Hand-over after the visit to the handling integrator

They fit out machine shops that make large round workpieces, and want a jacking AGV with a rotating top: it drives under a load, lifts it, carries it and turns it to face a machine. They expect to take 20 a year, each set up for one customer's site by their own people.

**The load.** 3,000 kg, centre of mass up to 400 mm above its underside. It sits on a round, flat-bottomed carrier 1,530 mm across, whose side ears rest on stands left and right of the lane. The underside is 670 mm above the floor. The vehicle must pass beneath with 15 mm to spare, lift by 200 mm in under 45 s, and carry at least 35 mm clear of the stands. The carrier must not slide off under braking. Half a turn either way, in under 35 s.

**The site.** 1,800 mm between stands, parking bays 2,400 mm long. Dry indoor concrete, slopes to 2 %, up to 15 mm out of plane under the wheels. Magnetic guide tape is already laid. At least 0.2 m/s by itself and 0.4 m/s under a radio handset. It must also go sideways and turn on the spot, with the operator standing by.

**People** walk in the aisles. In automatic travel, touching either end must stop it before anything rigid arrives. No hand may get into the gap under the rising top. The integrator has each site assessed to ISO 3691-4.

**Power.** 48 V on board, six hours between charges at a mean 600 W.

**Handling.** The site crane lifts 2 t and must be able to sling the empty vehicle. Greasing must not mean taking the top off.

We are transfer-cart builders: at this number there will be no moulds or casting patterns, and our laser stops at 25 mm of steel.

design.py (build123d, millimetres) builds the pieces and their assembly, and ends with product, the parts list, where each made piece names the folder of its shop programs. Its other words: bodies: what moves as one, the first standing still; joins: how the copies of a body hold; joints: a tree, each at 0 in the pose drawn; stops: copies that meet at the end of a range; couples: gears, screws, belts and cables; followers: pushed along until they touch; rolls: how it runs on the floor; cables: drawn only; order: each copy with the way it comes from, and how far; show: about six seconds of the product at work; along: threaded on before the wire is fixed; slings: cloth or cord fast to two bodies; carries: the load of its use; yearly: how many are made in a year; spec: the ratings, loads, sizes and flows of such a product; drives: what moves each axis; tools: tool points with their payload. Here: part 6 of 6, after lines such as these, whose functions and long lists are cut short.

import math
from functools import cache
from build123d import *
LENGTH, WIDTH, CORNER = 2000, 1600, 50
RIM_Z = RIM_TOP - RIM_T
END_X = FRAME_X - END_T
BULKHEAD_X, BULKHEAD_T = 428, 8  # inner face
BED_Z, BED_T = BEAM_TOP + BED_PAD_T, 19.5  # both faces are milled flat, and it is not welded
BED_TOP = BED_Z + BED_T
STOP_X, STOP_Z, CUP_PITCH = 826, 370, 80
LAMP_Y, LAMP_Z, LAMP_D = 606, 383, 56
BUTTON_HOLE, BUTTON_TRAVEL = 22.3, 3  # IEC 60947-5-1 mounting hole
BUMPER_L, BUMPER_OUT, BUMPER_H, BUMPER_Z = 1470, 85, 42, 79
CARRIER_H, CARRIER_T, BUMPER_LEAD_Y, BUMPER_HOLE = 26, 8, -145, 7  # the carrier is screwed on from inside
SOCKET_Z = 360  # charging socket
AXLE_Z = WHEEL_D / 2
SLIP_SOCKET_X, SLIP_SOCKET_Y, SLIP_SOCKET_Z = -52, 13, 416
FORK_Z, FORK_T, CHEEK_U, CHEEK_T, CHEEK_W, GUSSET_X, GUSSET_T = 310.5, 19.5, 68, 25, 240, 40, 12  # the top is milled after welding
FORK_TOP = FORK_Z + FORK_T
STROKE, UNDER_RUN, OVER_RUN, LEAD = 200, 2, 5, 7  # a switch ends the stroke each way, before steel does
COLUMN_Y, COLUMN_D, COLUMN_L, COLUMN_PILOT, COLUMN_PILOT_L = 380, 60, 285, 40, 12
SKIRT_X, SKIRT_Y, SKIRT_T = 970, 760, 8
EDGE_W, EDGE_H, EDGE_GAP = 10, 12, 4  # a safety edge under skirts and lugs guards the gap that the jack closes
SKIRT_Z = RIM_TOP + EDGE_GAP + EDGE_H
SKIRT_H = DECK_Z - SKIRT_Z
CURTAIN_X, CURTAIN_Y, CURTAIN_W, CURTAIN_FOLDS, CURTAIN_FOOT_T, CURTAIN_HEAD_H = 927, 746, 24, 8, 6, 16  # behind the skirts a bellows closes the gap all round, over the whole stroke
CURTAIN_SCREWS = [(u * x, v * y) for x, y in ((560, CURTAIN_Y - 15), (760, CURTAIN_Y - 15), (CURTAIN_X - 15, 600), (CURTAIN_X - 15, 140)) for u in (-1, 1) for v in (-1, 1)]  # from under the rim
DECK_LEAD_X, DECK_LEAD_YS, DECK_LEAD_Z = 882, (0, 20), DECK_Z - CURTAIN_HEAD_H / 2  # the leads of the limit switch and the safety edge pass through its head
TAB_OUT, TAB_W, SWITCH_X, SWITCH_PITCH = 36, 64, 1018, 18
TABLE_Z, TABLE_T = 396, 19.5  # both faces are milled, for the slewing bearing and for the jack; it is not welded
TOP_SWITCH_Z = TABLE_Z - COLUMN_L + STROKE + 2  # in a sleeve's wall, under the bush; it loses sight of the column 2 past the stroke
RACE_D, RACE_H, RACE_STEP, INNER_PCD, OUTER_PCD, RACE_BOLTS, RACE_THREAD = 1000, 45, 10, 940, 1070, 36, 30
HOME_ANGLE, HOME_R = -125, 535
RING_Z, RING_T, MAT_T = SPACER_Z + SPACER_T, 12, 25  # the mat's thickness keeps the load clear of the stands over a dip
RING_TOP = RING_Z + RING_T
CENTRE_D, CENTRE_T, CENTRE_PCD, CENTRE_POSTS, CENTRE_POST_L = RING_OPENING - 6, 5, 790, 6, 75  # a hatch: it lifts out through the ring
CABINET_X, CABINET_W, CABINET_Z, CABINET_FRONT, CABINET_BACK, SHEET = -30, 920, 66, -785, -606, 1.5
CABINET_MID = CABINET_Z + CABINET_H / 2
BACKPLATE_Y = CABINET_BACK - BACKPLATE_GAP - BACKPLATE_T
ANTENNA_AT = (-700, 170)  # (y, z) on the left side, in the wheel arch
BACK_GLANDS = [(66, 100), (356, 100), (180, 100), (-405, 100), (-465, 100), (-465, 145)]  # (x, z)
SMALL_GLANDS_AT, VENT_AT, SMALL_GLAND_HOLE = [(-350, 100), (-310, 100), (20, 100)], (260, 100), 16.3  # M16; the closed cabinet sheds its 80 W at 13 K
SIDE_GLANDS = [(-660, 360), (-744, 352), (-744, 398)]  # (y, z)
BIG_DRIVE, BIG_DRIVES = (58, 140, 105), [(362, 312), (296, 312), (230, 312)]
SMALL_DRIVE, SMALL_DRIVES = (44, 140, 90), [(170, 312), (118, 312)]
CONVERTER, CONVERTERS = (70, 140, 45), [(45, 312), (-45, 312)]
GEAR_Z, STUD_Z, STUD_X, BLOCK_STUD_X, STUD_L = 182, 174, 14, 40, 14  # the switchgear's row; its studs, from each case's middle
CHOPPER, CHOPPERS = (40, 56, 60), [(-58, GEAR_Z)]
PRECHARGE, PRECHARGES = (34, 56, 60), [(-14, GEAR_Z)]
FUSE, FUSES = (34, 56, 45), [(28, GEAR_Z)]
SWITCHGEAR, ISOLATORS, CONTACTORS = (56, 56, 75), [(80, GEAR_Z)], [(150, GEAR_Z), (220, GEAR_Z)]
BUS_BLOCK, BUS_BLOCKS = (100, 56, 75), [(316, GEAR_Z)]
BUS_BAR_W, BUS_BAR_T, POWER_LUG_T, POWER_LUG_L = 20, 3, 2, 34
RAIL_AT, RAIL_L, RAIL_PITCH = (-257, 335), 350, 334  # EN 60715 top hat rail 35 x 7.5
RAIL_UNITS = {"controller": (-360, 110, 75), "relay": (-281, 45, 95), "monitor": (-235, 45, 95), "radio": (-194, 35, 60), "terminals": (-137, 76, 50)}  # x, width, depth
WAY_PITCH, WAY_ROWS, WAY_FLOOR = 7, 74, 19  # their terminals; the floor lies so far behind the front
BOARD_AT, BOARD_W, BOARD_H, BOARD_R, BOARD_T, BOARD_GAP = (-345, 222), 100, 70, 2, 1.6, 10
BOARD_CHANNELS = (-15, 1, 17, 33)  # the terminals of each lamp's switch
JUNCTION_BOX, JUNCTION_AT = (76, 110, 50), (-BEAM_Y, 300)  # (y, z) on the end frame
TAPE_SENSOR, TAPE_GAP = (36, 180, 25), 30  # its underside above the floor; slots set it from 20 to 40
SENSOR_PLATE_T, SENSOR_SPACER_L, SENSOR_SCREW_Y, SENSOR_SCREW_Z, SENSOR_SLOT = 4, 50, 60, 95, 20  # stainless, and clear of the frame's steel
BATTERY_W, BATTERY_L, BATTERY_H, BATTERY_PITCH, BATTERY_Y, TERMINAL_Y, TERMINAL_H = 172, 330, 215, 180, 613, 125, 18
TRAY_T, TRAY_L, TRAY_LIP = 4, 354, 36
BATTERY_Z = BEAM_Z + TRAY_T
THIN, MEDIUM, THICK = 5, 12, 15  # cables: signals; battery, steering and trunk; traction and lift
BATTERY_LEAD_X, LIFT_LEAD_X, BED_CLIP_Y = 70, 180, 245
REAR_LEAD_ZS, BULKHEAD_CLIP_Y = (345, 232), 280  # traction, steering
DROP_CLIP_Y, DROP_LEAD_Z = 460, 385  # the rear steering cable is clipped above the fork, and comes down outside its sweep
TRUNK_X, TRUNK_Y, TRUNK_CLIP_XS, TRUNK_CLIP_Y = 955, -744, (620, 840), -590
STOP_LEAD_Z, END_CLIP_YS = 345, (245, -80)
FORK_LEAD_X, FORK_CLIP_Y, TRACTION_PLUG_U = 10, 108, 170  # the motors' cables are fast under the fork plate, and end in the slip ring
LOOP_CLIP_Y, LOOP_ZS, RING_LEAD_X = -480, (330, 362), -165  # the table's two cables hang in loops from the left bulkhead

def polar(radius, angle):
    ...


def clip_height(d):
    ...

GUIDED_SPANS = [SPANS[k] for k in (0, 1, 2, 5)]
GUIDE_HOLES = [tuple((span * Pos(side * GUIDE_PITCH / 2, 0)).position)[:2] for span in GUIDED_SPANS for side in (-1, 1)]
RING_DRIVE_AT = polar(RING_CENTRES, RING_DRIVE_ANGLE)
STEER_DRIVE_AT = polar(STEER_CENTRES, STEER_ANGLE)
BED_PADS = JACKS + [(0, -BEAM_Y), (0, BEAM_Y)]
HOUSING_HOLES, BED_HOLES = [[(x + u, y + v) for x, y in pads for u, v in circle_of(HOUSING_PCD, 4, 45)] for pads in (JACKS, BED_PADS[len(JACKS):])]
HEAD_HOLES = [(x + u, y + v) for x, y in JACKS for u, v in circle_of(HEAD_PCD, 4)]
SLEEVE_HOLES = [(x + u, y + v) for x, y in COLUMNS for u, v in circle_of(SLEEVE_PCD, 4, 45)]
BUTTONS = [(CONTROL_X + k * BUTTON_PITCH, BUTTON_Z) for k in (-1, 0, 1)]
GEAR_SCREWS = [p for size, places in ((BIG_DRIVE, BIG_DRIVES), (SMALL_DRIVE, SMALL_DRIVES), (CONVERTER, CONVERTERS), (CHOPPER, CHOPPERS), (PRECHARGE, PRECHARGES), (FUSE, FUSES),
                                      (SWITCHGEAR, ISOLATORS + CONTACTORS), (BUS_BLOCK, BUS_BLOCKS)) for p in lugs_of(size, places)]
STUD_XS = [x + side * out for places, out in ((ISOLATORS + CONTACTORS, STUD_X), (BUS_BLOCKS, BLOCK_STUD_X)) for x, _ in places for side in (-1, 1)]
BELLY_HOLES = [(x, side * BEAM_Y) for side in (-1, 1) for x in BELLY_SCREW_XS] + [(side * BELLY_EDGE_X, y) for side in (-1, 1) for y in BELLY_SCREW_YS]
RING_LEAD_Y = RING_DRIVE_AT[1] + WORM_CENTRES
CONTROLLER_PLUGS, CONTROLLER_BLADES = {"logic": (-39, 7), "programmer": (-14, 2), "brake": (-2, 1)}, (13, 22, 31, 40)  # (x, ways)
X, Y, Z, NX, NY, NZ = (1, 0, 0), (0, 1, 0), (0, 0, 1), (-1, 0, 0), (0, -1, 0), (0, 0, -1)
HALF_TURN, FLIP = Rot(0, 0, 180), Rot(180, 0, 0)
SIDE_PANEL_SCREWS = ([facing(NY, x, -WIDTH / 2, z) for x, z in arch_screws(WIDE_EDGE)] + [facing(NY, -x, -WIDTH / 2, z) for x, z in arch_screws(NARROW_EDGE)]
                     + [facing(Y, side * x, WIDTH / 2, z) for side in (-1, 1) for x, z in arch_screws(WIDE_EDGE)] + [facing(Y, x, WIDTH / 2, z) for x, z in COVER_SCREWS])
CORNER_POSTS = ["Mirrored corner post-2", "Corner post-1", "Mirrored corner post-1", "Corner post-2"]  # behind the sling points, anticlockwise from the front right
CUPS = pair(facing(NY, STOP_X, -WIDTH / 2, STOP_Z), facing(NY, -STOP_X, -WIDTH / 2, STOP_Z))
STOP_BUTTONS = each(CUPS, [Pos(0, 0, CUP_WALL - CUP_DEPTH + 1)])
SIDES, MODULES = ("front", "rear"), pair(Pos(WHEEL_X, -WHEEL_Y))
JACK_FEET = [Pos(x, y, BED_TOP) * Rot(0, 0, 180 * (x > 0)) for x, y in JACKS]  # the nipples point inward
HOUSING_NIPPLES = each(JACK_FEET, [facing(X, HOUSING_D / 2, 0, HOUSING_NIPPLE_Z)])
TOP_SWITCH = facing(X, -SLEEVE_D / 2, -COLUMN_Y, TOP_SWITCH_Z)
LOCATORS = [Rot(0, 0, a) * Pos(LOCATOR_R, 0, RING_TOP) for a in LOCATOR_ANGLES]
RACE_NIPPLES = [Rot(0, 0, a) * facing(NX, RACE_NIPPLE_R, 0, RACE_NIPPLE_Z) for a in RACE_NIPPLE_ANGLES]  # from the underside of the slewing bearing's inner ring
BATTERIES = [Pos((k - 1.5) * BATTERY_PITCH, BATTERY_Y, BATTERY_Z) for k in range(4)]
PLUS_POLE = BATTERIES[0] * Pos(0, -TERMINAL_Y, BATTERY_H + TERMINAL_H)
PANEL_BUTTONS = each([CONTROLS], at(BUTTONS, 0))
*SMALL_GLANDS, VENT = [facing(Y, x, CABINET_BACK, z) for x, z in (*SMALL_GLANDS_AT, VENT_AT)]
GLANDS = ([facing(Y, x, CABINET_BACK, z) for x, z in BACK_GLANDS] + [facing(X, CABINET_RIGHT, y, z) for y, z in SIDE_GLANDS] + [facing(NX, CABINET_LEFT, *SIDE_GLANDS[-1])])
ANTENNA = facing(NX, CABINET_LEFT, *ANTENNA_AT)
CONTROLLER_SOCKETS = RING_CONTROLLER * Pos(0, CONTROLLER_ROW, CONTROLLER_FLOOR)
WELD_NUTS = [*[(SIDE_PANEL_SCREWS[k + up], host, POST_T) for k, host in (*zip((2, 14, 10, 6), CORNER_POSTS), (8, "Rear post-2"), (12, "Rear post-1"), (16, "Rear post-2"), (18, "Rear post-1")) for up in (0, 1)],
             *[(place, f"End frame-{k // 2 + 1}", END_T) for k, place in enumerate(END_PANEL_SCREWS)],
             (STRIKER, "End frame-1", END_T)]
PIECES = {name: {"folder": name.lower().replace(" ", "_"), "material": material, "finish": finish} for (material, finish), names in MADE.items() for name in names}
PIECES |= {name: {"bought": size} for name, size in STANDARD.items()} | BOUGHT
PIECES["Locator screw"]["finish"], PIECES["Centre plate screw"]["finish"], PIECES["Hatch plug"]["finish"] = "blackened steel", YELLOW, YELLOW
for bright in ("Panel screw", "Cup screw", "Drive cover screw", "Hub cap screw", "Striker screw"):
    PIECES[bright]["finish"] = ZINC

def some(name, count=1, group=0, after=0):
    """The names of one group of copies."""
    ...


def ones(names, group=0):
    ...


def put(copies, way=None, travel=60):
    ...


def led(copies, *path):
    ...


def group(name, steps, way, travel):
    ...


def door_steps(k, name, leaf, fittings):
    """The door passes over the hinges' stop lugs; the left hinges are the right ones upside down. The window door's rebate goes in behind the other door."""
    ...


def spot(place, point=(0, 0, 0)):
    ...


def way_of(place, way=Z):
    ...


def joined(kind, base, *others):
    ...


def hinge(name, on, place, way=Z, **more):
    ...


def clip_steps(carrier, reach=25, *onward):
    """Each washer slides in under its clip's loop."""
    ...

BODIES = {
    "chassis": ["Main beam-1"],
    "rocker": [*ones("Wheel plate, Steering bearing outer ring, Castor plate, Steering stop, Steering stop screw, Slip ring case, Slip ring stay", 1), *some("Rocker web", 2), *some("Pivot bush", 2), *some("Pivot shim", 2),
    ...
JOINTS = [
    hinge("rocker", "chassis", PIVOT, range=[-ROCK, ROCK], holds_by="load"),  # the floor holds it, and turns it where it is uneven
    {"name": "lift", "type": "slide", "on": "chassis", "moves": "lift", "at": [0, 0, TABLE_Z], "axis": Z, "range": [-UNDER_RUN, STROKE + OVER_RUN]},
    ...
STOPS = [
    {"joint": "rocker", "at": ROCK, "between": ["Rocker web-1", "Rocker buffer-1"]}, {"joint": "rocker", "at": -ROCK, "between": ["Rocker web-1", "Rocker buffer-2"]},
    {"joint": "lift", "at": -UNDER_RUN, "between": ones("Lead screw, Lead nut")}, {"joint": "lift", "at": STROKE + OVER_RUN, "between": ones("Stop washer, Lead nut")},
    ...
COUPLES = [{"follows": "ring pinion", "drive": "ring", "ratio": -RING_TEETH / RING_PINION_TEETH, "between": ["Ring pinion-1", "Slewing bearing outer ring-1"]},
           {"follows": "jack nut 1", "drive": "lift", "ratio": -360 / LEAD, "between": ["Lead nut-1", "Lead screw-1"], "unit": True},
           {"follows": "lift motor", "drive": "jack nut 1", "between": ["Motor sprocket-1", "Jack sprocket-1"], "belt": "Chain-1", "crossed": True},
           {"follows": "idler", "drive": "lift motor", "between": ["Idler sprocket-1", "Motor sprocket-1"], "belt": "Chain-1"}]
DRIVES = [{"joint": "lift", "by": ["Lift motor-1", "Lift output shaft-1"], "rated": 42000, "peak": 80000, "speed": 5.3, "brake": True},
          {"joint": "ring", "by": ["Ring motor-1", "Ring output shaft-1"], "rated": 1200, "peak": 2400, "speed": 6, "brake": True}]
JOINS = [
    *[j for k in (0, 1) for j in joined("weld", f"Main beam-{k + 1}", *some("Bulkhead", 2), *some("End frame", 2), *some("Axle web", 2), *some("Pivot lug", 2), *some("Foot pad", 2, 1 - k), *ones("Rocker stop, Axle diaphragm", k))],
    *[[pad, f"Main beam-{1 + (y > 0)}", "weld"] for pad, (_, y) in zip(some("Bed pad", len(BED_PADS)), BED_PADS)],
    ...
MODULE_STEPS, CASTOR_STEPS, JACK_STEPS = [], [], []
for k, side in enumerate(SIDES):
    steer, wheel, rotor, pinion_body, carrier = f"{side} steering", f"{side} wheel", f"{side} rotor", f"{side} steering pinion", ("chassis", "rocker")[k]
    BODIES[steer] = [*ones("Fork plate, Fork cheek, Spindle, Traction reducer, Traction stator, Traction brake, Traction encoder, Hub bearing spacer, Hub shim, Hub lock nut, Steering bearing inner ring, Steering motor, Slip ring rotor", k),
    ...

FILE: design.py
for k in range(4):
    nut, (upper, lower), (upper_cup, lower_cup) = f"jack nut {k + 1}", some("Jack bearing inner ring", 2, k), some("Jack bearing outer ring", 2, k)
    BODIES[nut] = [*ones("Lead nut, Nut spindle, Jack lock nut, Jack sprocket", k), upper, lower, *some("Nut flange screw with thread lock", 4, k)]
    JOINTS.append(hinge(nut, "chassis", JACK_FEET[k]))
    if k:
        COUPLES.append({"follows": nut, "drive": "lift motor", "between": [f"Jack sprocket-{k + 1}", "Motor sprocket-1"], "belt": "Chain-1", "crossed": True})
    JOINS += [*joined("press", f"Jack housing-{k + 1}", upper_cup, lower_cup, f"Jack seal-{k + 1}"), *joined("press", f"Nut spindle-{k + 1}", upper, lower)]
    JACK_STEPS += [
        *group(f"jack bearing {k + 1}", [put(ones("Jack housing", k)), put(upper_cup, Z), put(lower_cup, NZ), *group(f"nut spindle {k + 1}", [put(ones("Nut spindle", k)), put(ones("Jack seal", k), NZ, 70), put(upper, NZ)], Z, 80),
                                         put(lower, NZ), put(ones("Jack lock nut", k), NZ, 30), put(ones("Grease nipple", k), way_of(HOUSING_NIPPLES[k]), 30)], Z, 220), put(some("Housing screw", 4, k), Z),
        *group(f"lead screw {k + 1}", [put(ones("Lead screw, Lead nut", k)), put(ones("Jack sprocket", k), NZ, 230), put(ones("Stop washer", k), NZ), put(ones("Stop washer screw with thread lock", k), NZ)], Z, 380),
        put(some("Nut flange screw with thread lock", 4, k), Z, 110)]

PUSHED = {**{f"stop button {k + 1}": f"Emergency stop button-{k + 1}" for k in range(4)}, "start button": "Start button cap-1", "halt button": "Halt button cap-1"}
for k, ((name, cap), place) in enumerate(zip(PUSHED.items(), STOP_BUTTONS + PANEL_BUTTONS)):
    BODIES[name] = [cap]
    JOINTS.append(hinge(name, "chassis", place, NZ, range=[0, BUTTON_TRAVEL]) | {"type": "slide"})
    STOPS += [{"joint": name, "at": end, "between": [cap, f"Button barrel-{k + 1}"]} for end in (0, BUTTON_TRAVEL)]
BODIES["key"] = ["Switch key-1"]
JOINTS.append(hinge("key", "chassis", PANEL_BUTTONS[2], NZ, range=[0, 90]))


def fitted_behind(front, nuts, way):
    """Parts that go in a panel from its front, and their nuts."""
    return [put(front, way), put(nuts, [-v for v in way], 45)]


def button_steps(k, head, way):
    return [*fitted_behind([f"Button barrel-{k + 1}", head], [f"Ring nut-{k + 1}"], way), put(f"Button contacts-{k + 1}", [-v for v in way], 20)]


def cabinet_wall_steps(part, nut, place):
    """The nut comes in through the middle of the cabinet's mouth."""
    x, _, z = spot(place, (0, 0, -25))
    return [put(part, way_of(place)), led([nut], [25 * v for v in way_of(place, NZ)], (CABINET_X - x, 0, CABINET_MID - z), (0, -200, 0))]


def arch_steps(k, panel):
    way = way_of(CUPS[k])
    return [*group(f"arch {k + 1}", [put(panel), put(f"Button cup-{k + 1}", way), put(some("Cup sleeve", 4, k), way), *fitted_behind(some("Cup screw", 4, k), some("Cup nut", 4, k), way), put(f"Stop disc-{k + 1}", way),
                                     *button_steps(k, f"Emergency stop button-{k + 1}", way)], way, 90), put(some("Panel screw", 4, k), way)]


def end_steps(k, panel):
    way, inward = (X, NX)[k], (NX, X)[k]
    lamps = [step for n in (2 * k, 2 * k + 1) for step in fitted_behind(ones("Lamp base, Lamp dome", n), [f"Ring nut-{n + 8}"], way)]
    return [*group(f"end {k + 1}", [put(panel), *lamps], way, 70), put(some("Panel screw", 2, k, len(SIDE_PANEL_SCREWS)) + some("Sling point screw", 2, k), way),
            *group(f"bumper {k + 1}", [put(f"Bumper carrier-{k + 1}"), put(f"Bumper-{k + 1}", way)], way, 60), led(some("Bumper screw", 6, k), [20 * v for v in inward], (0, 0, -60))]


def with_nuts(hosts, way, travel):
    """Plates that get their weld nuts on the bench."""
    return [step for host in hosts for step in group(host.lower(), [put(host), *[put(f"Weld nut-{k + 1}", way_of(place, NZ), 20) for k, (place, on, _) in enumerate(WELD_NUTS) if on == host]], way, travel)]


ORDER = [
    put(some("Main beam", 2)), put(some("Bed pad", len(BED_PADS)) + some("Rocker stop", 2), Z), put(some("Foot pad", 4), NZ), put(some("Bulkhead", 2), Z, 170), put(some("Axle web", 2) + some("Pivot lug", 2), Z),
    put(some("Axle diaphragm", 2), Z, 180), *group("axle plate", [put("Wheel plate-1"), put(some("Wheel plate rib", 2), Z)], Z, 60),
    *with_nuts(["End frame-1"], X, 60), *with_nuts(["End frame-2"], NX, 60), put("Battery tray-1", NZ), put(some("Battery stop", 2), Z, 400), *with_nuts(some("Rear post", 2), Y, 60),
    *with_nuts(CORNER_POSTS, Z, 400), put(some("Sling block", 4), Z), put("Rim-1", Z), put(some("Front post", 2), NY), put(some("Post brace", 2), NZ),
    put("Bed-1", Z, 240), put(some("Bed screw", len(BED_HOLES)), Z), *clip_steps("end frame", 100, (0, 0, 260)), *clip_steps("bed"), *clip_steps("frame"),
    *[step for k, inward in enumerate(((-70, 0, 0), (70, 0, 0))) for step in (
        *[led(copies, [1.5 * v for v in inward], (0, 0, 260)) for copies in (ones("Junction box", k), some("Sensor screw", 2, k))],
        *[led(copies, inward, (0, 0, -120)) for copies in (ones("Grommet", k), some("Sensor spacer", 2, k), ones("Sensor plate", k), some("Sensor plate washer", 2, k), some("Sensor plate screw", 2, k),
                                                           ones("Tape sensor", k), some("Sensor screw", 2, k, 4))])],
    put(some("Rocker buffer", 2), Z),
    {"group": "rocker", "steps": [put("Wheel plate-2"), put(some("Wheel plate rib", 2, 1), Z), put(some("Rocker web", 2), NZ), put("Pivot bush-1", X, 30), put("Pivot bush-2", NX, 30)]},
    led(["@rocker"], (0, 0, 16), (0, -30, 0), (0, 0, 230)), put(some("Pivot shim", 2), NZ, 290),
    put("Pivot pin-1", NX, 440), put("Keeper-1", NX, 200), put(some("Keeper screw", 4), NX, 30),
    *MODULE_STEPS, *CASTOR_STEPS,
    put(ones("Lift motor, Lift output shaft"), NZ, 340), put(some("Lift motor screw", 4), Z), put("Motor sprocket-1", Z), put("Shaft end washer-1", Z), put("Shaft end screw with thread lock-1", Z),
    put("Idler slide-1", Z, 130), put(some("Idler washer", 2), Z), put(some("Slide screw", 2), Z), put("Idler post-1", Z), put(ones("Idler inner ring, Idler sprocket"), Z), put("Idler washer-3", Z), put("Idler screw-1", Z, 110),
    *[step for k in (0, 1) for step in group(f"sleeve {k + 1}", [put(ones("Guide sleeve", k)), put(ones("Guide bush", k), Z, 80), put(ones("Column wiper", k), Z, 20)], Z, 220)],
    put(some("Sleeve screw", len(SLEEVE_HOLES)), Z, 220), put("Top switch-1", NX, 30),
    put(some("Chain guide standoff", len(GUIDE_HOLES)), Z), put(some("Chain guide", len(GUIDED_SPANS)), Z), put(some("Chain guide screw", len(GUIDE_HOLES)), Z), *JACK_STEPS,
    {"put": ["Chain-1"], "in_place": "wound"},  # it is laid round open, with the four heads level, and closed with its connecting link
    led(["Tray pad-1"], (0, 10, 0), (0, 0, TRAY_LIP), (0, 370, 0)), led(["Tray pad-2"], (0, -10, 0), (0, 0, TRAY_LIP), (0, 60, 0)), led(some("Tie rod", 2), (0, 0, 45), (0, 220, 0)),
    *[step for k in range(4) for step in ({"group": f"battery {k + 1}", "steps": [put(ones("Battery", k)), put(ones("Battery packer", k), NX, 10), *[put("Battery packer-5", X, 10)] * (k == 3)]},
                                          led([f"@battery {k + 1}"], (0, 0, TRAY_LIP), (0, 370, 0)))],
    led(["Battery clamp bar-1"], (0, 0, 50), (0, 220, 0)), led(some("Tie rod nut", 2), (0, 0, 20), (0, 220, 0)),
    led(["Battery fuse-1"], (0, 0, 40), (0, 400, 0)), led(["Pole screw-1"], (0, 0, 50), (0, 400, 0)),
    *group("cabinet", [
        put("Cabinet shell-1"), put(some("Cabinet clinch nut", 6), NZ, 20), put(some("Backplate standoff", 6), Y, 20), put("Right cabinet side-1", X), put("Left cabinet side-1", NX), put(some("Mullion lug", 2), NY), put("Cabinet frame-1", NY),
        *[put(some("Hinge fixed half", 2, k), way) for k, way in enumerate((NX, X))],
        *[step for part, nut, place in (*zip(some("Cable gland", len(GLANDS)), some("Gland nut", len(GLANDS)), GLANDS), ("Antenna-1", "Socket nut-1", ANTENNA),
                                        *zip([*some("Small cable gland", 3), "Cabinet vent-1"], some("Small gland nut", 4), [*SMALL_GLANDS, VENT])) for step in cabinet_wall_steps(part, nut, place)],
        {"group": "backplate", "steps": [
            put("Backplate-1"), put([*some("Large servo driver", 3), *some("Small servo driver", 2), *some("Contactor", 2), *ones("Ring converter, Control converter, Control fuse, Brake chopper, Precharge module, Isolator, Fused distribution block, Rail")], NY),
            put(ones("Ring motor controller, Controller logic plug, Controller programmer plug, Controller brake plug") + some("Controller blade", 4) + some("Controller sleeve", 2), NY),
            put(some("Gear screw", len(GEAR_SCREWS) + 2) + some("Ring controller screw", 2), NY, 30), *[put(name, NX, 330) for name in ones("Terminal row, Radio receiver, Speed monitor, Safety relay, Vehicle controller")],  # they also clip on from the front
            put(some("Board standoff", 4) + some("Control panel standoff", 4), NY), put("Output board-1", NY), put(some("Board screw", 4), NY),
            put(some("Bus bar", 3) + some("Power lug", 2), NY), put(some("Terminal nut", len(STUD_XS)), NY)]},
        led(["@backplate"], (0, -20, 0), (0, 0, -25), (0, -220, 0)),
        put(some("Backplate screw", 6), NY, 200), put("Mullion-1", NY), put(some("Mullion screw", 4), NY), put(some("Door magnet", 2), NY),
        # The hinges' halves are welded on in a jig; each door is coated and fitted out, and then hung on its pins
        *door_steps(1, "lock door", "Lock door-1", fitted_behind(ones("Lock barrel, Lock plug"), ["Lock nut-1"], NY)), led(["Lock cam-1"], (0, 5, 0), (-140, 0, 0), (0, -80, 0)),
        {"group": "controls", "steps": [put("Control panel-1"), put(some("Legend plate", 3), NY), *fitted_behind(ones("Touch screen case, Touch screen glass"), some("Touch screen screw", 4), NY),
                                        *[step for k, cap in enumerate(ones("Start button cap, Halt button cap, Switch key")) for step in button_steps(k + 4, cap, NY)]]},
        led(["@controls"], (0, -8, 0), (0, 0, -6), (0, -90, 0)), put(some("Control panel screw", 4), NY),
        *door_steps(0, "window door", "Window door-1", [put("Door rebate-1", X, 30), put("Window gasket-1", Y, 30), put("Window-1", Y, 30), put("Door label-1", NY, 30)])], NY, 240),
    put(some("Cabinet screw", 6), Z),
    *group("deck", [
        put("Deck-1"), put(some("Girder", 2), NZ), put(some("Side skirt", 2), NZ), put(some("End skirt", 2), NZ), put(some("Lifting lug", 4), NZ), put(some("Deck post", 4), NZ), put("Safety edge-1", NZ),
        put(ones("Curtain head, Curtain, Curtain foot"), NZ),
        *group("table", [put("Table-1"), put(some("Dowel", 2, 4), Z)], NZ, 60), put(some("Deck screw", 4), NZ), *clip_steps("lift"),
        put(some("Guide column", 2), NZ), put(some("Column cap", 2), Z, 90), put(some("Column screw", 2), Z, 120),
        *group("ring drive", [put(ones("Ring motor, Ring output shaft")), put("Ring motor plate-1", Z, 110), put(some("Ring motor screw", 4), Z), put("Ring pinion-1", Z, 80),
                              put("Shaft end washer-2", Z), put("Shaft end screw with thread lock-2", Z)], NZ, 120),
        put(some("Setting washer", 4), NZ, 130), put(some("Motor plate screw", 4), NZ, 150), put("Home switch-1", NZ), led(["Grommet-3"], (-20, 0, 0), (0, 0, -80))], Z, 360),
    put(some("Table screw", len(HEAD_HOLES)) + some("Grease nipple", 4, 1), Z), put(some("Curtain screw", len(CURTAIN_SCREWS)), NZ, 400),
    put(ones("Slewing bearing inner ring, Slewing bearing outer ring"), Z, 90), put(some("Race screw", RACE_BOLTS), Z, 80),
    *[put(f"Grease nipple-{k + 9}", way_of(place), 30) for k, place in enumerate(RACE_NIPPLES)], put(some("Centre standoff", CENTRE_POSTS), Z),
    put("Ring spacer-1", Z), put("Ring-1", Z), put(some("Ring screw", RACE_BOLTS), Z, 80),
    *group("hatch", [put("Centre plate-1"), put("Hatch seal-1", Z, 20), put(some("Hatch plug", 2), Z, 20)], Z, 60), put(some("Centre plate screw", CENTRE_POSTS), Z),
    put("Belly plate-1", NZ), put(some("Belly plate screw", len(BELLY_HOLES)), NZ),
    *[step for k in range(4) for step in group(f"locator {k + 1}", [put(ones("Locator upright", k)), put(ones("Locator foot", k), way_of(LOCATORS[k], X)), put(ones("Locator pad", k), way_of(LOCATORS[k], NX))], Z, 40)],
    put(some("Setting washer", 8, after=4), Z), put(some("Locator screw", 8), Z), put("Ring mat-1", Z, 160),
    *[step for k, panel in enumerate(("Wide arch panel-1", "Narrow arch panel-1", "Wide arch panel-2", "Wide arch panel-3")) for step in arch_steps(k, panel)],
    *group("battery cover", [put("Battery cover-1"), *fitted_behind(["Charging socket-1"], ["Charging socket nut-1"], Y)], Y, 60), put(some("Panel screw", 4, 4), Y),
    *end_steps(0, "Right end panel-1"), *end_steps(1, "Left end panel-1"), put("Rating plate-1", X), put("Striker-1", X), put("Striker screw-1", X),
    put(ones("Limit switch, Limit switch head, Limit switch lever"), X), put(some("Limit switch screw", 2), Z),
]


def cable(d, finish, *way):
    """A cable along straight runs. Its corners have a radius of four diameters, or share a short run. A body's name before a point says where that and the following points are fast."""
    stations, body = [], "chassis"
    for item in way:
        body = item if isinstance(item, str) else body
        if not isinstance(item, str):
            stations.append((body, Vector(*item)))
    legs = [(b - a) for (_, a), (_, b) in zip(stations, stations[1:])]
    needs = [0, *[4 * d * math.tan(math.radians(before.get_angle(after)) / 2) for before, after in zip(legs, legs[1:])], 0]
    shares = [min(1, (leg.length - 0.5) / (a + b or 1)) for leg, a, b in zip(legs, needs, needs[1:])]
    through = [(*stations[0], legs[0])]
    for k, (before, after) in enumerate(zip(legs, legs[1:])):
        (body, corner), tangent = stations[k + 1], needs[k + 1] * min(shares[k:k + 2])
        through += [(body, corner - before.normalized() * tangent, before), (body, corner + after.normalized() * tangent, after)]
    through.append((*stations[-1], legs[-1]))
    return {"d": d, "finish": finish, "through": [[body, [round(v, 1) for v in point], [round(v, 3) for v in heading.normalized()]] for body, point, heading in through]}


def patch(d, finish, start, end, y, *via):
    """In the cabinet: out of one terminal to the depth y, past the places (x, z), and into the other."""
    return cable(d, finish, start, *[(x, y, z) for x, *_, z in (start, *via, end)], end)


def terminal(unit, way, row):
    """On a unit of the rail; ways count from the left, and the upper row is 1."""
    x, width, depth = RAIL_UNITS[unit]
    return x + WAY_PITCH * (way - (int(width / WAY_PITCH) - 1) / 2), BACKPLATE_Y - depth + WAY_FLOOR, RAIL_AT[1] + row * WAY_ROWS / 2


def plug(size, place, k, plugs=4, aside=0):
    """In the front of a case; plugs count from below."""
    return place[0] + aside, BACKPLATE_Y - size[2] + 7, place[1] + (k - (plugs - 1) / 2) * size[1] / (plugs + 0.5)


def led_in(start, y, end):
    """From in front of a terminal, into it."""
    return [(start[0], y, start[1]), (end[0], y, end[2]), end]


def module_leads(k):
    """From the two motors' plugs through the fork's clips and the cheek's notch into the slip ring's foot. They turn with the fork, and don't flex."""
    here = lambda *points: [f"{SIDES[k]} steering", *[spot(MODULES[k], p) for p in points]]
    (x, u), left, right, low, lower = STEER_DRIVE_AT, -FORK_LEAD_X, FORK_LEAD_X, FORK_Z - clip_height(MEDIUM), FORK_Z - clip_height(THICK)
    return [cable(THICK, LEAD_ORANGE, *here((left, TRACTION_PLUG_U, AXLE_Z + 75), (left, TRACTION_PLUG_U, lower), (left, 72, lower), (left, 44, FORK_TOP))),
            cable(MEDIUM, LEAD_ORANGE, *here((x, u + 48, FORK_Z - 149), (x, u + 48, 215), (right, 195, low), (right, 72, low), (right, 44, FORK_TOP)))]


def from_slip_ring(k, side, reach):
    """Straight out of one of the sockets on its case."""
    return [("chassis", "rocker")[k], *[spot(MODULES[k], (SLIP_SOCKET_X - out, side * SLIP_SOCKET_Y, SLIP_SOCKET_Z)) for out in (0, reach)]]


def end_leads(k):
    """Lamps, stop buttons, bumper and tape sensor of one end, to its junction box."""
    here = lambda *points: [spot((Location(), HALF_TURN)[k], p) for p in points]
    y, z = JUNCTION_AT
    near, top, clipped, sensor = y - JUNCTION_BOX[0] / 2, z + JUNCTION_BOX[1] / 2, END_X - clip_height(THIN), END_X - SENSOR_SPACER_L - SENSOR_PLATE_T - TAPE_SENSOR[2] / 2
    return [cable(THIN, LEAD_GREY, *here((966, 10 - LAMP_Y, LAMP_Z), (966, y - 15, LAMP_Z), (966, y - 15, top))),
            cable(THIN, LEAD_GREY, *here((966, LAMP_Y - 10, LAMP_Z), (966, 400, LAMP_Z), (clipped, 320, LAMP_Z), (clipped, -140, LAMP_Z), (966, y + 15, LAMP_Z), (966, y + 15, top))),
            cable(THIN, LEAD_YELLOW, *here((STOP_X + 10, -742, STOP_Z), (940, -742, STOP_Z), (978, -670, STOP_LEAD_Z), (978, near, STOP_LEAD_Z))),
            cable(THIN, LEAD_YELLOW, *here((STOP_X + 10, 742, STOP_Z), (940, 742, STOP_Z), (clipped, 640, STOP_LEAD_Z), (clipped, 100, STOP_LEAD_Z), (978, 0, STOP_LEAD_Z), (978, BOX_SIDE, STOP_LEAD_Z))),
            cable(THIN, LEAD_YELLOW, *here((LENGTH / 2 + CARRIER_T, BUMPER_LEAD_Y, BUMPER_Z), (968, BUMPER_LEAD_Y, BUMPER_Z), (968, BUMPER_LEAD_Y, z - 35), (968, BOX_SIDE, z - 35))),
            cable(THIN, LEAD_GREY, *here((sensor, 40, TAPE_GAP + TAPE_SENSOR[0]), (sensor, 40, 150), (982, 0, z - 10), (982, BOX_SIDE, z - 10)))]


def loop(moving, fixed, bottom):
    """A hanging U between two places (x, y)."""
    return [(*moving, bottom), (*fixed, bottom), "chassis"]


def table_lead(k, d, moving, rise_y, bottom):
    """From under the table round a loop, and through its clip on the left bulkhead."""
    x = clip_height(d) - BULKHEAD_X
    return [*loop(moving, (x, rise_y), bottom), (x, rise_y, LOOP_ZS[k]), (x, LOOP_CLIP_Y - 57, LOOP_ZS[k])]


# Rails:  48 V: four batteries in series > 125 A fuse on the plus pole > isolator > two contactors in series > fused distribution block (25 mm2, bus bars). Neither pole touches the frame.
#         Precharge: the first contactor closes, the precharge module fills the drivers across the second, and that closes when they stand at 90 %; only then does the module enable the ring converter.
#           Until then the bus feeds only the bleeders, 3 W of the 21 that 10 ohm pass at 90 %: the drivers' logic, encoders and brakes run on the control converter, also through a stop.
#         Charging: socket > 30 A fuse on the plus pole (4 mm2). The charger, 48 V 15 A, is bought complete and stands beside the parking bay; its plug closes the socket's pilot.
#         48 V from the block (10 mm2): two large drivers > traction motors, 35 A; the third > lift motor, 25 A (6 mm2); two small drivers > steering motors, 10 A (1.5 mm2).
#           Each motor's hybrid cable also carries its brake and its encoder, which its driver feeds and reads. Those of each drive module end on both sides of its slip ring.
#         24 V, 30 A: ring converter, from the block > brake chopper > ring motor controller, limited to 28 A > terminal row > ring motor, 14 A (2.5 mm2), and its brake; its encoder and the home switch > vehicle controller.
#         24 V, 10 A: control converter, from the isolator by the control fuse > terminal row > vehicle controller, safety relay, speed monitor, radio receiver, touch screen, buttons, output board and the five drivers' logic; 5 A in all.
# Ends:   lamps < output board; tape sensors (CAN) > vehicle controller; stop buttons, bumpers, safety edge and limit switch > safety relay; all by way of junction boxes, trunk cables and the terminal row.
# Stop:   four stop buttons and the radio's stop, two channels > safety relay > both contactor coils and the drivers' safe torque off; the brakes then close. The mirror contacts must report back before a reset.
#         Each bumper has an input of its own, and stops likewise; after a reset the speed monitor lets the vehicle creep away from it. Without power, the brakes are released by hand.
#         The lift's driver has a safe torque off of its own. While the safety edge or the limit switch is tripped, the relay drops it if the speed monitor sees the deck go down by 0.5 mm,
#         and leaves it the way up; the top switch bars the way up likewise. The charging socket's pilot cuts every drive.
# Speed:  the speed monitor reads the safety encoders of both wheels, both steering motors and the lift, and stops the vehicle over 0.22 m/s. Laden it then runs 22 mm in 0.1 s and brakes in 13, of the 49 that the bumpers stand ahead of all steel.
#         It takes each wheel's way from its turning and its steering angle. 0.5 m/s, and travel with a wheel steered by over 15 degrees (sideways, or on the spot), need the radio's enabling switch held;
#         off a pressed bumper the vehicle creeps only with both wheels within 15 degrees of straight, and running away from it.
# Grey and yellow cables have several cores, feed and return among them.
LEAD_RED, LEAD_BLACK, LEAD_ORANGE, LEAD_GREY, LEAD_YELLOW = [f"{colour} rubber" for colour in ("red", "black", "orange", "grey", "yellow")]
POLE_Z, POLE_FRONT, POLE_REAR = BATTERY_Z + BATTERY_H + 10, BATTERY_Y - TERMINAL_Y, BATTERY_Y + TERMINAL_Y
POLE_X = [place.position.X for place in BATTERIES]
ON_BED, UNDER_RIM, UNDER_TABLE, BOX_SIDE = BED_TOP + clip_height(MEDIUM), RIM_Z - clip_height(MEDIUM), TABLE_Z - clip_height(MEDIUM), JUNCTION_AT[0] + JUNCTION_BOX[0] / 2
BOARD_Y, CHANNEL_X = BACKPLATE_Y - BOARD_GAP - BOARD_T - 4, [BOARD_AT[0] + x for x in BOARD_CHANNELS]
DRIVERS = [(size, place) for size, places in ((BIG_DRIVE, BIG_DRIVES), (SMALL_DRIVE, SMALL_DRIVES)) for place in places]  # front and rear traction, lift, front and rear steering

WHEEL_DRIVERS = DRIVERS[:2] + DRIVERS[3:]
STUDS = [(x, BACKPLATE_Y - SWITCHGEAR[2] - STUD_L, STUD_Z) for x in STUD_XS]
POWER_LUGS = [(x, BACKPLATE_Y - SWITCHGEAR[2] - 5, STUD_Z - POWER_LUG_L) for x in (STUD_XS[0], STUD_XS[-1])]
FUSE_STUDS = [(FUSES[0][0] + side * FUSE[0] / 4, BACKPLATE_Y - FUSE[2] - 10, GEAR_Z) for side in (-1, 1)]
COILS = [(x, BACKPLATE_Y - SWITCHGEAR[2] + 7, z + 17) for x, z in CONTACTORS]
BLADES, (LOGIC_PLUG, _, BRAKE_PLUG) = [[spot(CONTROLLER_SOCKETS, (x, 0, top)) for x in xs] for xs, top in ((CONTROLLER_BLADES, 11), ([x for x, _ in CONTROLLER_PLUGS.values()], 12))]
ROW_X, ROW_Y = RAIL_UNITS["terminals"][0], BACKPLATE_Y - RAIL_UNITS["terminals"][2]  # the thick cables part into their cores on its front
HOME_AT, (PLUS_GLAND, MINUS_GLAND, LIFT_GLAND, RING_GLAND, STEERING_GLAND, TRACTION_GLAND), (HOME_GLAND, TOP_GLAND, PILOT_GLAND) = polar(HOME_R, HOME_ANGLE), BACK_GLANDS, SMALL_GLANDS_AT
RAIL_TOP, DRIVER_TOP = RAIL_AT[1] + 45, BIG_DRIVES[0][1] + BIG_DRIVE[1] / 2
REAR_RUNS = [[(-BULKHEAD_X - BULKHEAD_T - clip_height(d), side * (BULKHEAD_CLIP_Y + 45), z) for side in (1, -1)] for z, d in zip(REAR_LEAD_ZS, (THICK, MEDIUM))]
DROP_RUN = [(-BULKHEAD_X - BULKHEAD_T - clip_height(MEDIUM), DROP_CLIP_Y + side * 45, DROP_LEAD_Z) for side in (1, -1)]


def through(gland, before, after):
    """Through a gland in the cabinet's back, from one depth to the other."""
    return [(gland[0], y, gland[1]) for y in (before, after)]


def overhead(finish, unit, x, y):
    """Under the cabinet's roof, from the top of a unit of the rail to the top of a driver."""
    start = RAIL_UNITS[unit][0]
    return cable(4, finish, (start, y, RAIL_TOP), (start, y, 411), (x, y, 411), (x, y, DRIVER_TOP))


CABLES = [
    # Battery and charging
    *[cable(MEDIUM, LEAD_BLACK, (POLE_X[k] + 10, y, POLE_Z), (POLE_X[k + 1] - 10, y, POLE_Z)) for k, y in enumerate((POLE_REAR, POLE_FRONT, POLE_REAR))],
    cable(MEDIUM, LEAD_RED, spot(PLUS_POLE, (28, -45, 17)), (-130, POLE_FRONT - 45, POLE_Z + 25), (-BATTERY_LEAD_X, 345, ON_BED), (-BATTERY_LEAD_X, -450, ON_BED), *through(PLUS_GLAND, -520, POWER_LUGS[0][1]), POWER_LUGS[0]),
    cable(MEDIUM, LEAD_BLACK, (POLE_X[3], POLE_FRONT - 10, POLE_Z), (POLE_X[3], 420, POLE_Z), (BATTERY_LEAD_X, 370, ON_BED + 10), (BATTERY_LEAD_X, 290, ON_BED), (BATTERY_LEAD_X, -300, ON_BED), (250, -420, ON_BED),
          *through(MINUS_GLAND, -500, POWER_LUGS[1][1]), POWER_LUGS[1]),
    cable(6, LEAD_RED, (-8, WIDTH / 2 - 32, SOCKET_Z), (-8, 700, SOCKET_Z), (POLE_X[0], POLE_FRONT - 45, SOCKET_Z + 10), spot(PLUS_POLE, (0, -45, 34))),
    cable(6, LEAD_BLACK, (8, WIDTH / 2 - 32, SOCKET_Z), (8, 700, SOCKET_Z), (POLE_X[3], POLE_FRONT + 7, SOCKET_Z - 10), (POLE_X[3], POLE_FRONT + 7, POLE_Z + 8)),
    cable(THIN, LEAD_YELLOW, (0, WIDTH / 2 - 32, SOCKET_Z - 8), (0, 560, SOCKET_Z - 8), (-BATTERY_LEAD_X + 8, 440, 300), (-BATTERY_LEAD_X, 300, ON_BED + 13), (-BATTERY_LEAD_X, -475, ON_BED + 13),  # it is tied to the plus cable
          *through(PILOT_GLAND, -550, -726), *led_in((-100, 170), -726, terminal("terminals", 9, -1))),
    # Power in the cabinet
    *[patch(6, finish, (BUS_BLOCKS[0][0] + 35 - 14 * k, COILS[0][1], GEAR_Z + 16 + u), plug(size, place, 0, 2 if size == CONVERTER else 4, u), y)
      for k, ((size, place), y) in enumerate(zip([*DRIVERS, (CONVERTER, CONVERTERS[0])], (-741, -755, -748, -741, -734, -727))) for u, finish in ((5, LEAD_RED), (-5, LEAD_BLACK))],
    patch(4, LEAD_RED, STUDS[1], FUSE_STUDS[1], -728), patch(4, LEAD_RED, FUSE_STUDS[0], plug(CONVERTER, CONVERTERS[1], 0, 2, 5), -692),
    patch(4, LEAD_BLACK, STUDS[-1], plug(CONVERTER, CONVERTERS[1], 0, 2, -5), -732, (330, 148), (-40, 148)),
    *[patch(4, finish, STUDS[k], plug(PRECHARGE, PRECHARGES[0], 0, 2, u), y, (STUD_XS[k] - 30, 158), (20, 158)) for k, u, y, finish in ((4, 3, -722, LEAD_RED), (5, -3, -727, LEAD_RED))],
    *[lead for u, way, blade, finish in ((3, 9, 3, LEAD_RED), (-3, 8, 2, LEAD_BLACK)) for lead in (
        patch(4, finish, plug(CONVERTER, CONVERTERS[1], 1, 2, u), terminal("terminals", way, 1), -682 - u), patch(4, finish, plug(CONVERTER, CONVERTERS[0], 1, 2, u), plug(CHOPPER, CHOPPERS[0], 1, 2, u), -700),
        patch(4, finish, plug(CHOPPER, CHOPPERS[0], 0, 2, u), BLADES[blade], -695 + u))],
    *[patch(4, finish, end, terminal("terminals", way, -1), -674) for end, way, finish in ((BRAKE_PLUG, 5, LEAD_GREY), (BLADES[0], 6, LEAD_RED), (BLADES[1], 7, LEAD_BLACK))],
    # Motors
    *module_leads(0), *module_leads(1),
    cable(THICK, LEAD_ORANGE, *from_slip_ring(0, 1, 55), (555, -640, 416), (495, *SIDE_GLANDS[0]), (BIG_DRIVES[0][0] + BIG_DRIVE[0] / 2, *SIDE_GLANDS[0])),
    cable(MEDIUM, LEAD_ORANGE, *from_slip_ring(0, -1, 38), (590, -690, 414), (505, *SIDE_GLANDS[1]), *led_in((400, SIDE_GLANDS[1][1]), SIDE_GLANDS[1][0], plug(*DRIVERS[3], 3))),
    cable(THICK, LEAD_ORANGE, *from_slip_ring(1, 1, 90), (-490, 420, 408), "chassis", *REAR_RUNS[0], *through(TRACTION_GLAND, -470, -690), (-390, -757, 84), *led_in((BIG_DRIVES[1][0], 84), -770, plug(*DRIVERS[1], 2))),
    cable(MEDIUM, LEAD_ORANGE, *from_slip_ring(1, -1, 100), "chassis", *DROP_RUN, *REAR_RUNS[1], *through(STEERING_GLAND, -440, -670), (-400, -728, 118),
          *led_in((SMALL_DRIVES[1][0], 115), -752, plug(*DRIVERS[4], 2))),
    cable(THICK, LEAD_ORANGE, (LIFT_LEAD_X, -40, BED_Z - 16), (LIFT_LEAD_X, -40, 262), (LIFT_LEAD_X, -195, BED_TOP + clip_height(THICK)), (LIFT_LEAD_X, -350, BED_TOP + clip_height(THICK)),
          *through(LIFT_GLAND, -510, -700), *led_in((BIG_DRIVES[2][0], 170), -770, plug(*DRIVERS[2], 2))),
    # From the deck
    cable(MEDIUM, LEAD_ORANGE, "lift", (RING_DRIVE_AT[0] - 294, RING_LEAD_Y, TABLE_Z - 68), (0, RING_LEAD_Y, TABLE_Z - 68), (-120, RING_LEAD_Y, UNDER_TABLE), (-250, RING_LEAD_Y, UNDER_TABLE),
          *table_lead(0, MEDIUM, (-250, RING_LEAD_Y), -400, 70), *through(RING_GLAND, LOOP_CLIP_Y - 55, -660), (-360, -675, 124), (-220, -680, 124), *led_in((ROW_X + 10, 170), -738, (ROW_X + 10, ROW_Y, 318))),
    cable(THIN, LEAD_GREY, "lift", (*HOME_AT, TABLE_Z - 30), *table_lead(1, THIN, HOME_AT, -380, 110), (HOME_GLAND[0], -545, 300), *through(HOME_GLAND, -545, -700), *led_in((-402, 200), -700, terminal("controller", 1, -1))),
    *[cable(THIN, LEAD_YELLOW, "lift", (x, start, z), (CURTAIN_X + 22, start, z), (CURTAIN_X + 6, y, DECK_LEAD_Z), (DECK_LEAD_X, y, DECK_LEAD_Z), *loop((DECK_LEAD_X, y), rise, 110), (*rise, 348), (rise[0], BOX_SIDE, 348))
      for y, (x, start, z), rise in zip(DECK_LEAD_YS, ((SWITCH_X - 15, 0, SKIRT_Z + SKIRT_H / 2), (SKIRT_X - (SKIRT_T + EDGE_W) / 2, 60, SKIRT_Z - EDGE_H / 2)), ((948, -186), (958, -174)))],
    # The top switch; its lead is tied to the plus cable
    cable(THIN, LEAD_YELLOW, spot(TOP_SWITCH, (0, 0, -30)), (-100, -COLUMN_Y, TOP_SWITCH_Z), (-BATTERY_LEAD_X - 9, -COLUMN_Y, ON_BED), (-BATTERY_LEAD_X - 9, -450, ON_BED), *through(TOP_GLAND, -555, -712),
          *led_in((-298, 200), -714, terminal("relay", 0, -1))),
    # The two ends
    *end_leads(0), *end_leads(1),
    cable(MEDIUM, LEAD_GREY, (962, -283, 320), (962, -400, 320), (TRUNK_X, -490, UNDER_RIM), (TRUNK_X, -690, UNDER_RIM), (895, TRUNK_Y, UNDER_RIM), (560, TRUNK_Y, UNDER_RIM), (490, *SIDE_GLANDS[2]), (-20, *SIDE_GLANDS[2]),
          (ROW_X + 22, -720, 348), (ROW_X + 22, ROW_Y, 348)),
    cable(MEDIUM, LEAD_GREY, (-962, 207, 320), (-962, -400, 320), (-TRUNK_X, -490, UNDER_RIM), (-TRUNK_X, -690, UNDER_RIM), (-895, TRUNK_Y, UNDER_RIM), (-590, TRUNK_Y, UNDER_RIM), (-540, *SIDE_GLANDS[2]), (-462, *SIDE_GLANDS[2]),
          *led_in((-400, 350), -750, (ROW_X - 15, ROW_Y, 350))),
    # Along the rail: 24 V and signals from the terminal row to each unit but the speed monitor, and the other units to the safety relay
    *[patch(4, finish, terminal(*a, 1), terminal(*b, 1), y) for a, b, y, finish in (
        (("terminals", 1), ("radio", 2), -682, LEAD_GREY), (("terminals", 2), ("relay", 3), -724, LEAD_YELLOW), (("terminals", 3), ("controller", 12), -730, LEAD_GREY),
        (("monitor", 2), ("relay", 5), -712, LEAD_YELLOW), (("radio", 0), ("relay", 4), -718, LEAD_YELLOW), (("controller", 13), ("relay", 1), -714, LEAD_GREY))],
    # From the safety relay to the contactors, the precharge and the safe torque off of the wheels' four drivers and of the lift's; from each driver's encoder output to the speed monitor
    *[patch(4, LEAD_YELLOW, terminal("relay", way, -1), end, y, (-240, z), (end[0] - 35, z)) for way, end, y, z in ((2, plug(PRECHARGE, PRECHARGES[0], 1, 2), -712, 218), (3, COILS[0], -712, 224), (4, COILS[1], -717, 230))],
    patch(4, LEAD_YELLOW, terminal("relay", 5, -1), plug(*DRIVERS[4], 1, aside=-5), -722, (-240, 262), (60, 262)),
    *[patch(4, LEAD_YELLOW, plug(*a, 1, aside=-5), plug(*b, 1, aside=5), plug(*a, 1)[1] - 20) for a, b in zip(WHEEL_DRIVERS, WHEEL_DRIVERS[1:])],
    overhead(LEAD_YELLOW, "relay", BIG_DRIVES[2][0], -652),
    *[overhead(LEAD_YELLOW, "monitor", x, 6 * k - 695) for k, (_, (x, _)) in enumerate(DRIVERS)],
    # 24 V and its return for the drivers' logic, from the terminal row and on from driver to driver; the ring converter's enable
    overhead(LEAD_GREY, "terminals", SMALL_DRIVES[1][0] - 6, -644),
    *[cable(4, LEAD_GREY, (a - 4, -644, DRIVER_TOP), (a - 4, -644, 402), (b + 4, -644, 402), (b + 4, -644, DRIVER_TOP)) for (_, (a, _)), (_, (b, _)) in zip(DRIVERS, DRIVERS[1:])],
    patch(4, LEAD_GREY, plug(PRECHARGE, PRECHARGES[0], 1, 2, 4.5), plug(CONVERTER, CONVERTERS[0], 0, 2, -11.5), -706),
    # From the vehicle controller: CAN to the drivers, the ring's controller, the output board and its lamps, the screen and the buttons
    cable(5, LEAD_GREY, (-360, -660, 380), (-360, -660, 415), (112, -660, 415), (112, -660, 382)),
    *[cable(5, LEAD_GREY, (a - 4, -665, 382), (a - 4, -665, 406), (b + 4, -665, 406), (b + 4, -665, 382)) for (_, (a, _)), (_, (b, _)) in zip(DRIVERS, DRIVERS[1:])],
    patch(4, LEAD_GREY, LOGIC_PLUG, terminal("controller", 14, -1), -708, (-300, 262)),
    *[cable(3, LEAD_GREY, (x, -655, 290), (x, -655, 278), (x, BOARD_Y, 268), (x, BOARD_Y, 254)) for x in CHANNEL_X],
    *[cable(3, LEAD_GREY, (x, BOARD_Y, 190), (x, BOARD_Y, 165), *led_in((x, 165), -684 - 4 * k, terminal("terminals", k, -1))) for k, x in enumerate(CHANNEL_X)],
    cable(4, LEAD_GREY, (-392, BOARD_Y, 232), (-412, BOARD_Y, 232), (-412, -706, 240), *led_in((-230, 275), -704, terminal("terminals", 4, -1))),
    cable(5, LEAD_GREY, (-320, -694, 320), (-320, -729, 320)),
    *[cable(4, LEAD_GREY, (x + 5, -720, z), *led_in((x + 5, z), -700, terminal("controller", 3 + k, -1))) for k, (x, z) in enumerate(BUTTONS)],
    cable(3, LEAD_BLACK, spot(ANTENNA, (0, 0, -12)), (-455, *ANTENNA_AT), (-455, -700, 388), (RAIL_UNITS["radio"][0], -700, 398), (RAIL_UNITS["radio"][0], -650, 398), (RAIL_UNITS["radio"][0], -650, 380)),
]

product = {
    "name": "Jacking AGV with rotating top, 3 t",
    "yearly": 20,
    "pieces": PIECES,
    "bodies": BODIES,
    "joins": JOINS,
    "joints": JOINTS,
    "stops": STOPS,
    "couples": COUPLES,
    "followers": [{"joint": "switch lever", "between": ["Limit switch lever-1", "Striker-1"], "toward": -1}],
    "slings": [["Curtain-1", "chassis", "lift"]],
    "drives": DRIVES,
    "tools": [{"on": "Ring mat-1", "at": [0, 0, RING_TOP + MAT_T], "payload_kg": 3000}],
    "rolls": {"along": X, "wheels": [[f"{side} {wheel}", f"{tread}-{k + 1}"] for wheel, tread in (("wheel", "Tyre"), ("castor wheel", "Castor wheel")) for k, side in enumerate(SIDES)]},
    "cables": CABLES,
    "order": ORDER,
    "carries": [{"on": ["Ring mat-1"], "newtons": 29400}],
    "show": [{"move": {"roll": -700}, "seconds": 1.5}, {"move": {"lift": STROKE}, "seconds": 1.2}, {"move": {"ring": 180, "front steering": 90, "rear steering": 90}, "seconds": 2},
             {"move": {"front steering": 0, "rear steering": 0, "lift": 0}, "seconds": 1.2}, {"move": {"roll": 0}, "seconds": 1.2}],
    "spec": {"size": [LENGTH + 2 * BUMPER_OUT, None, None], "grams": 1450000, "volts": 48, "watts": 600, "run_hours": 6},
}
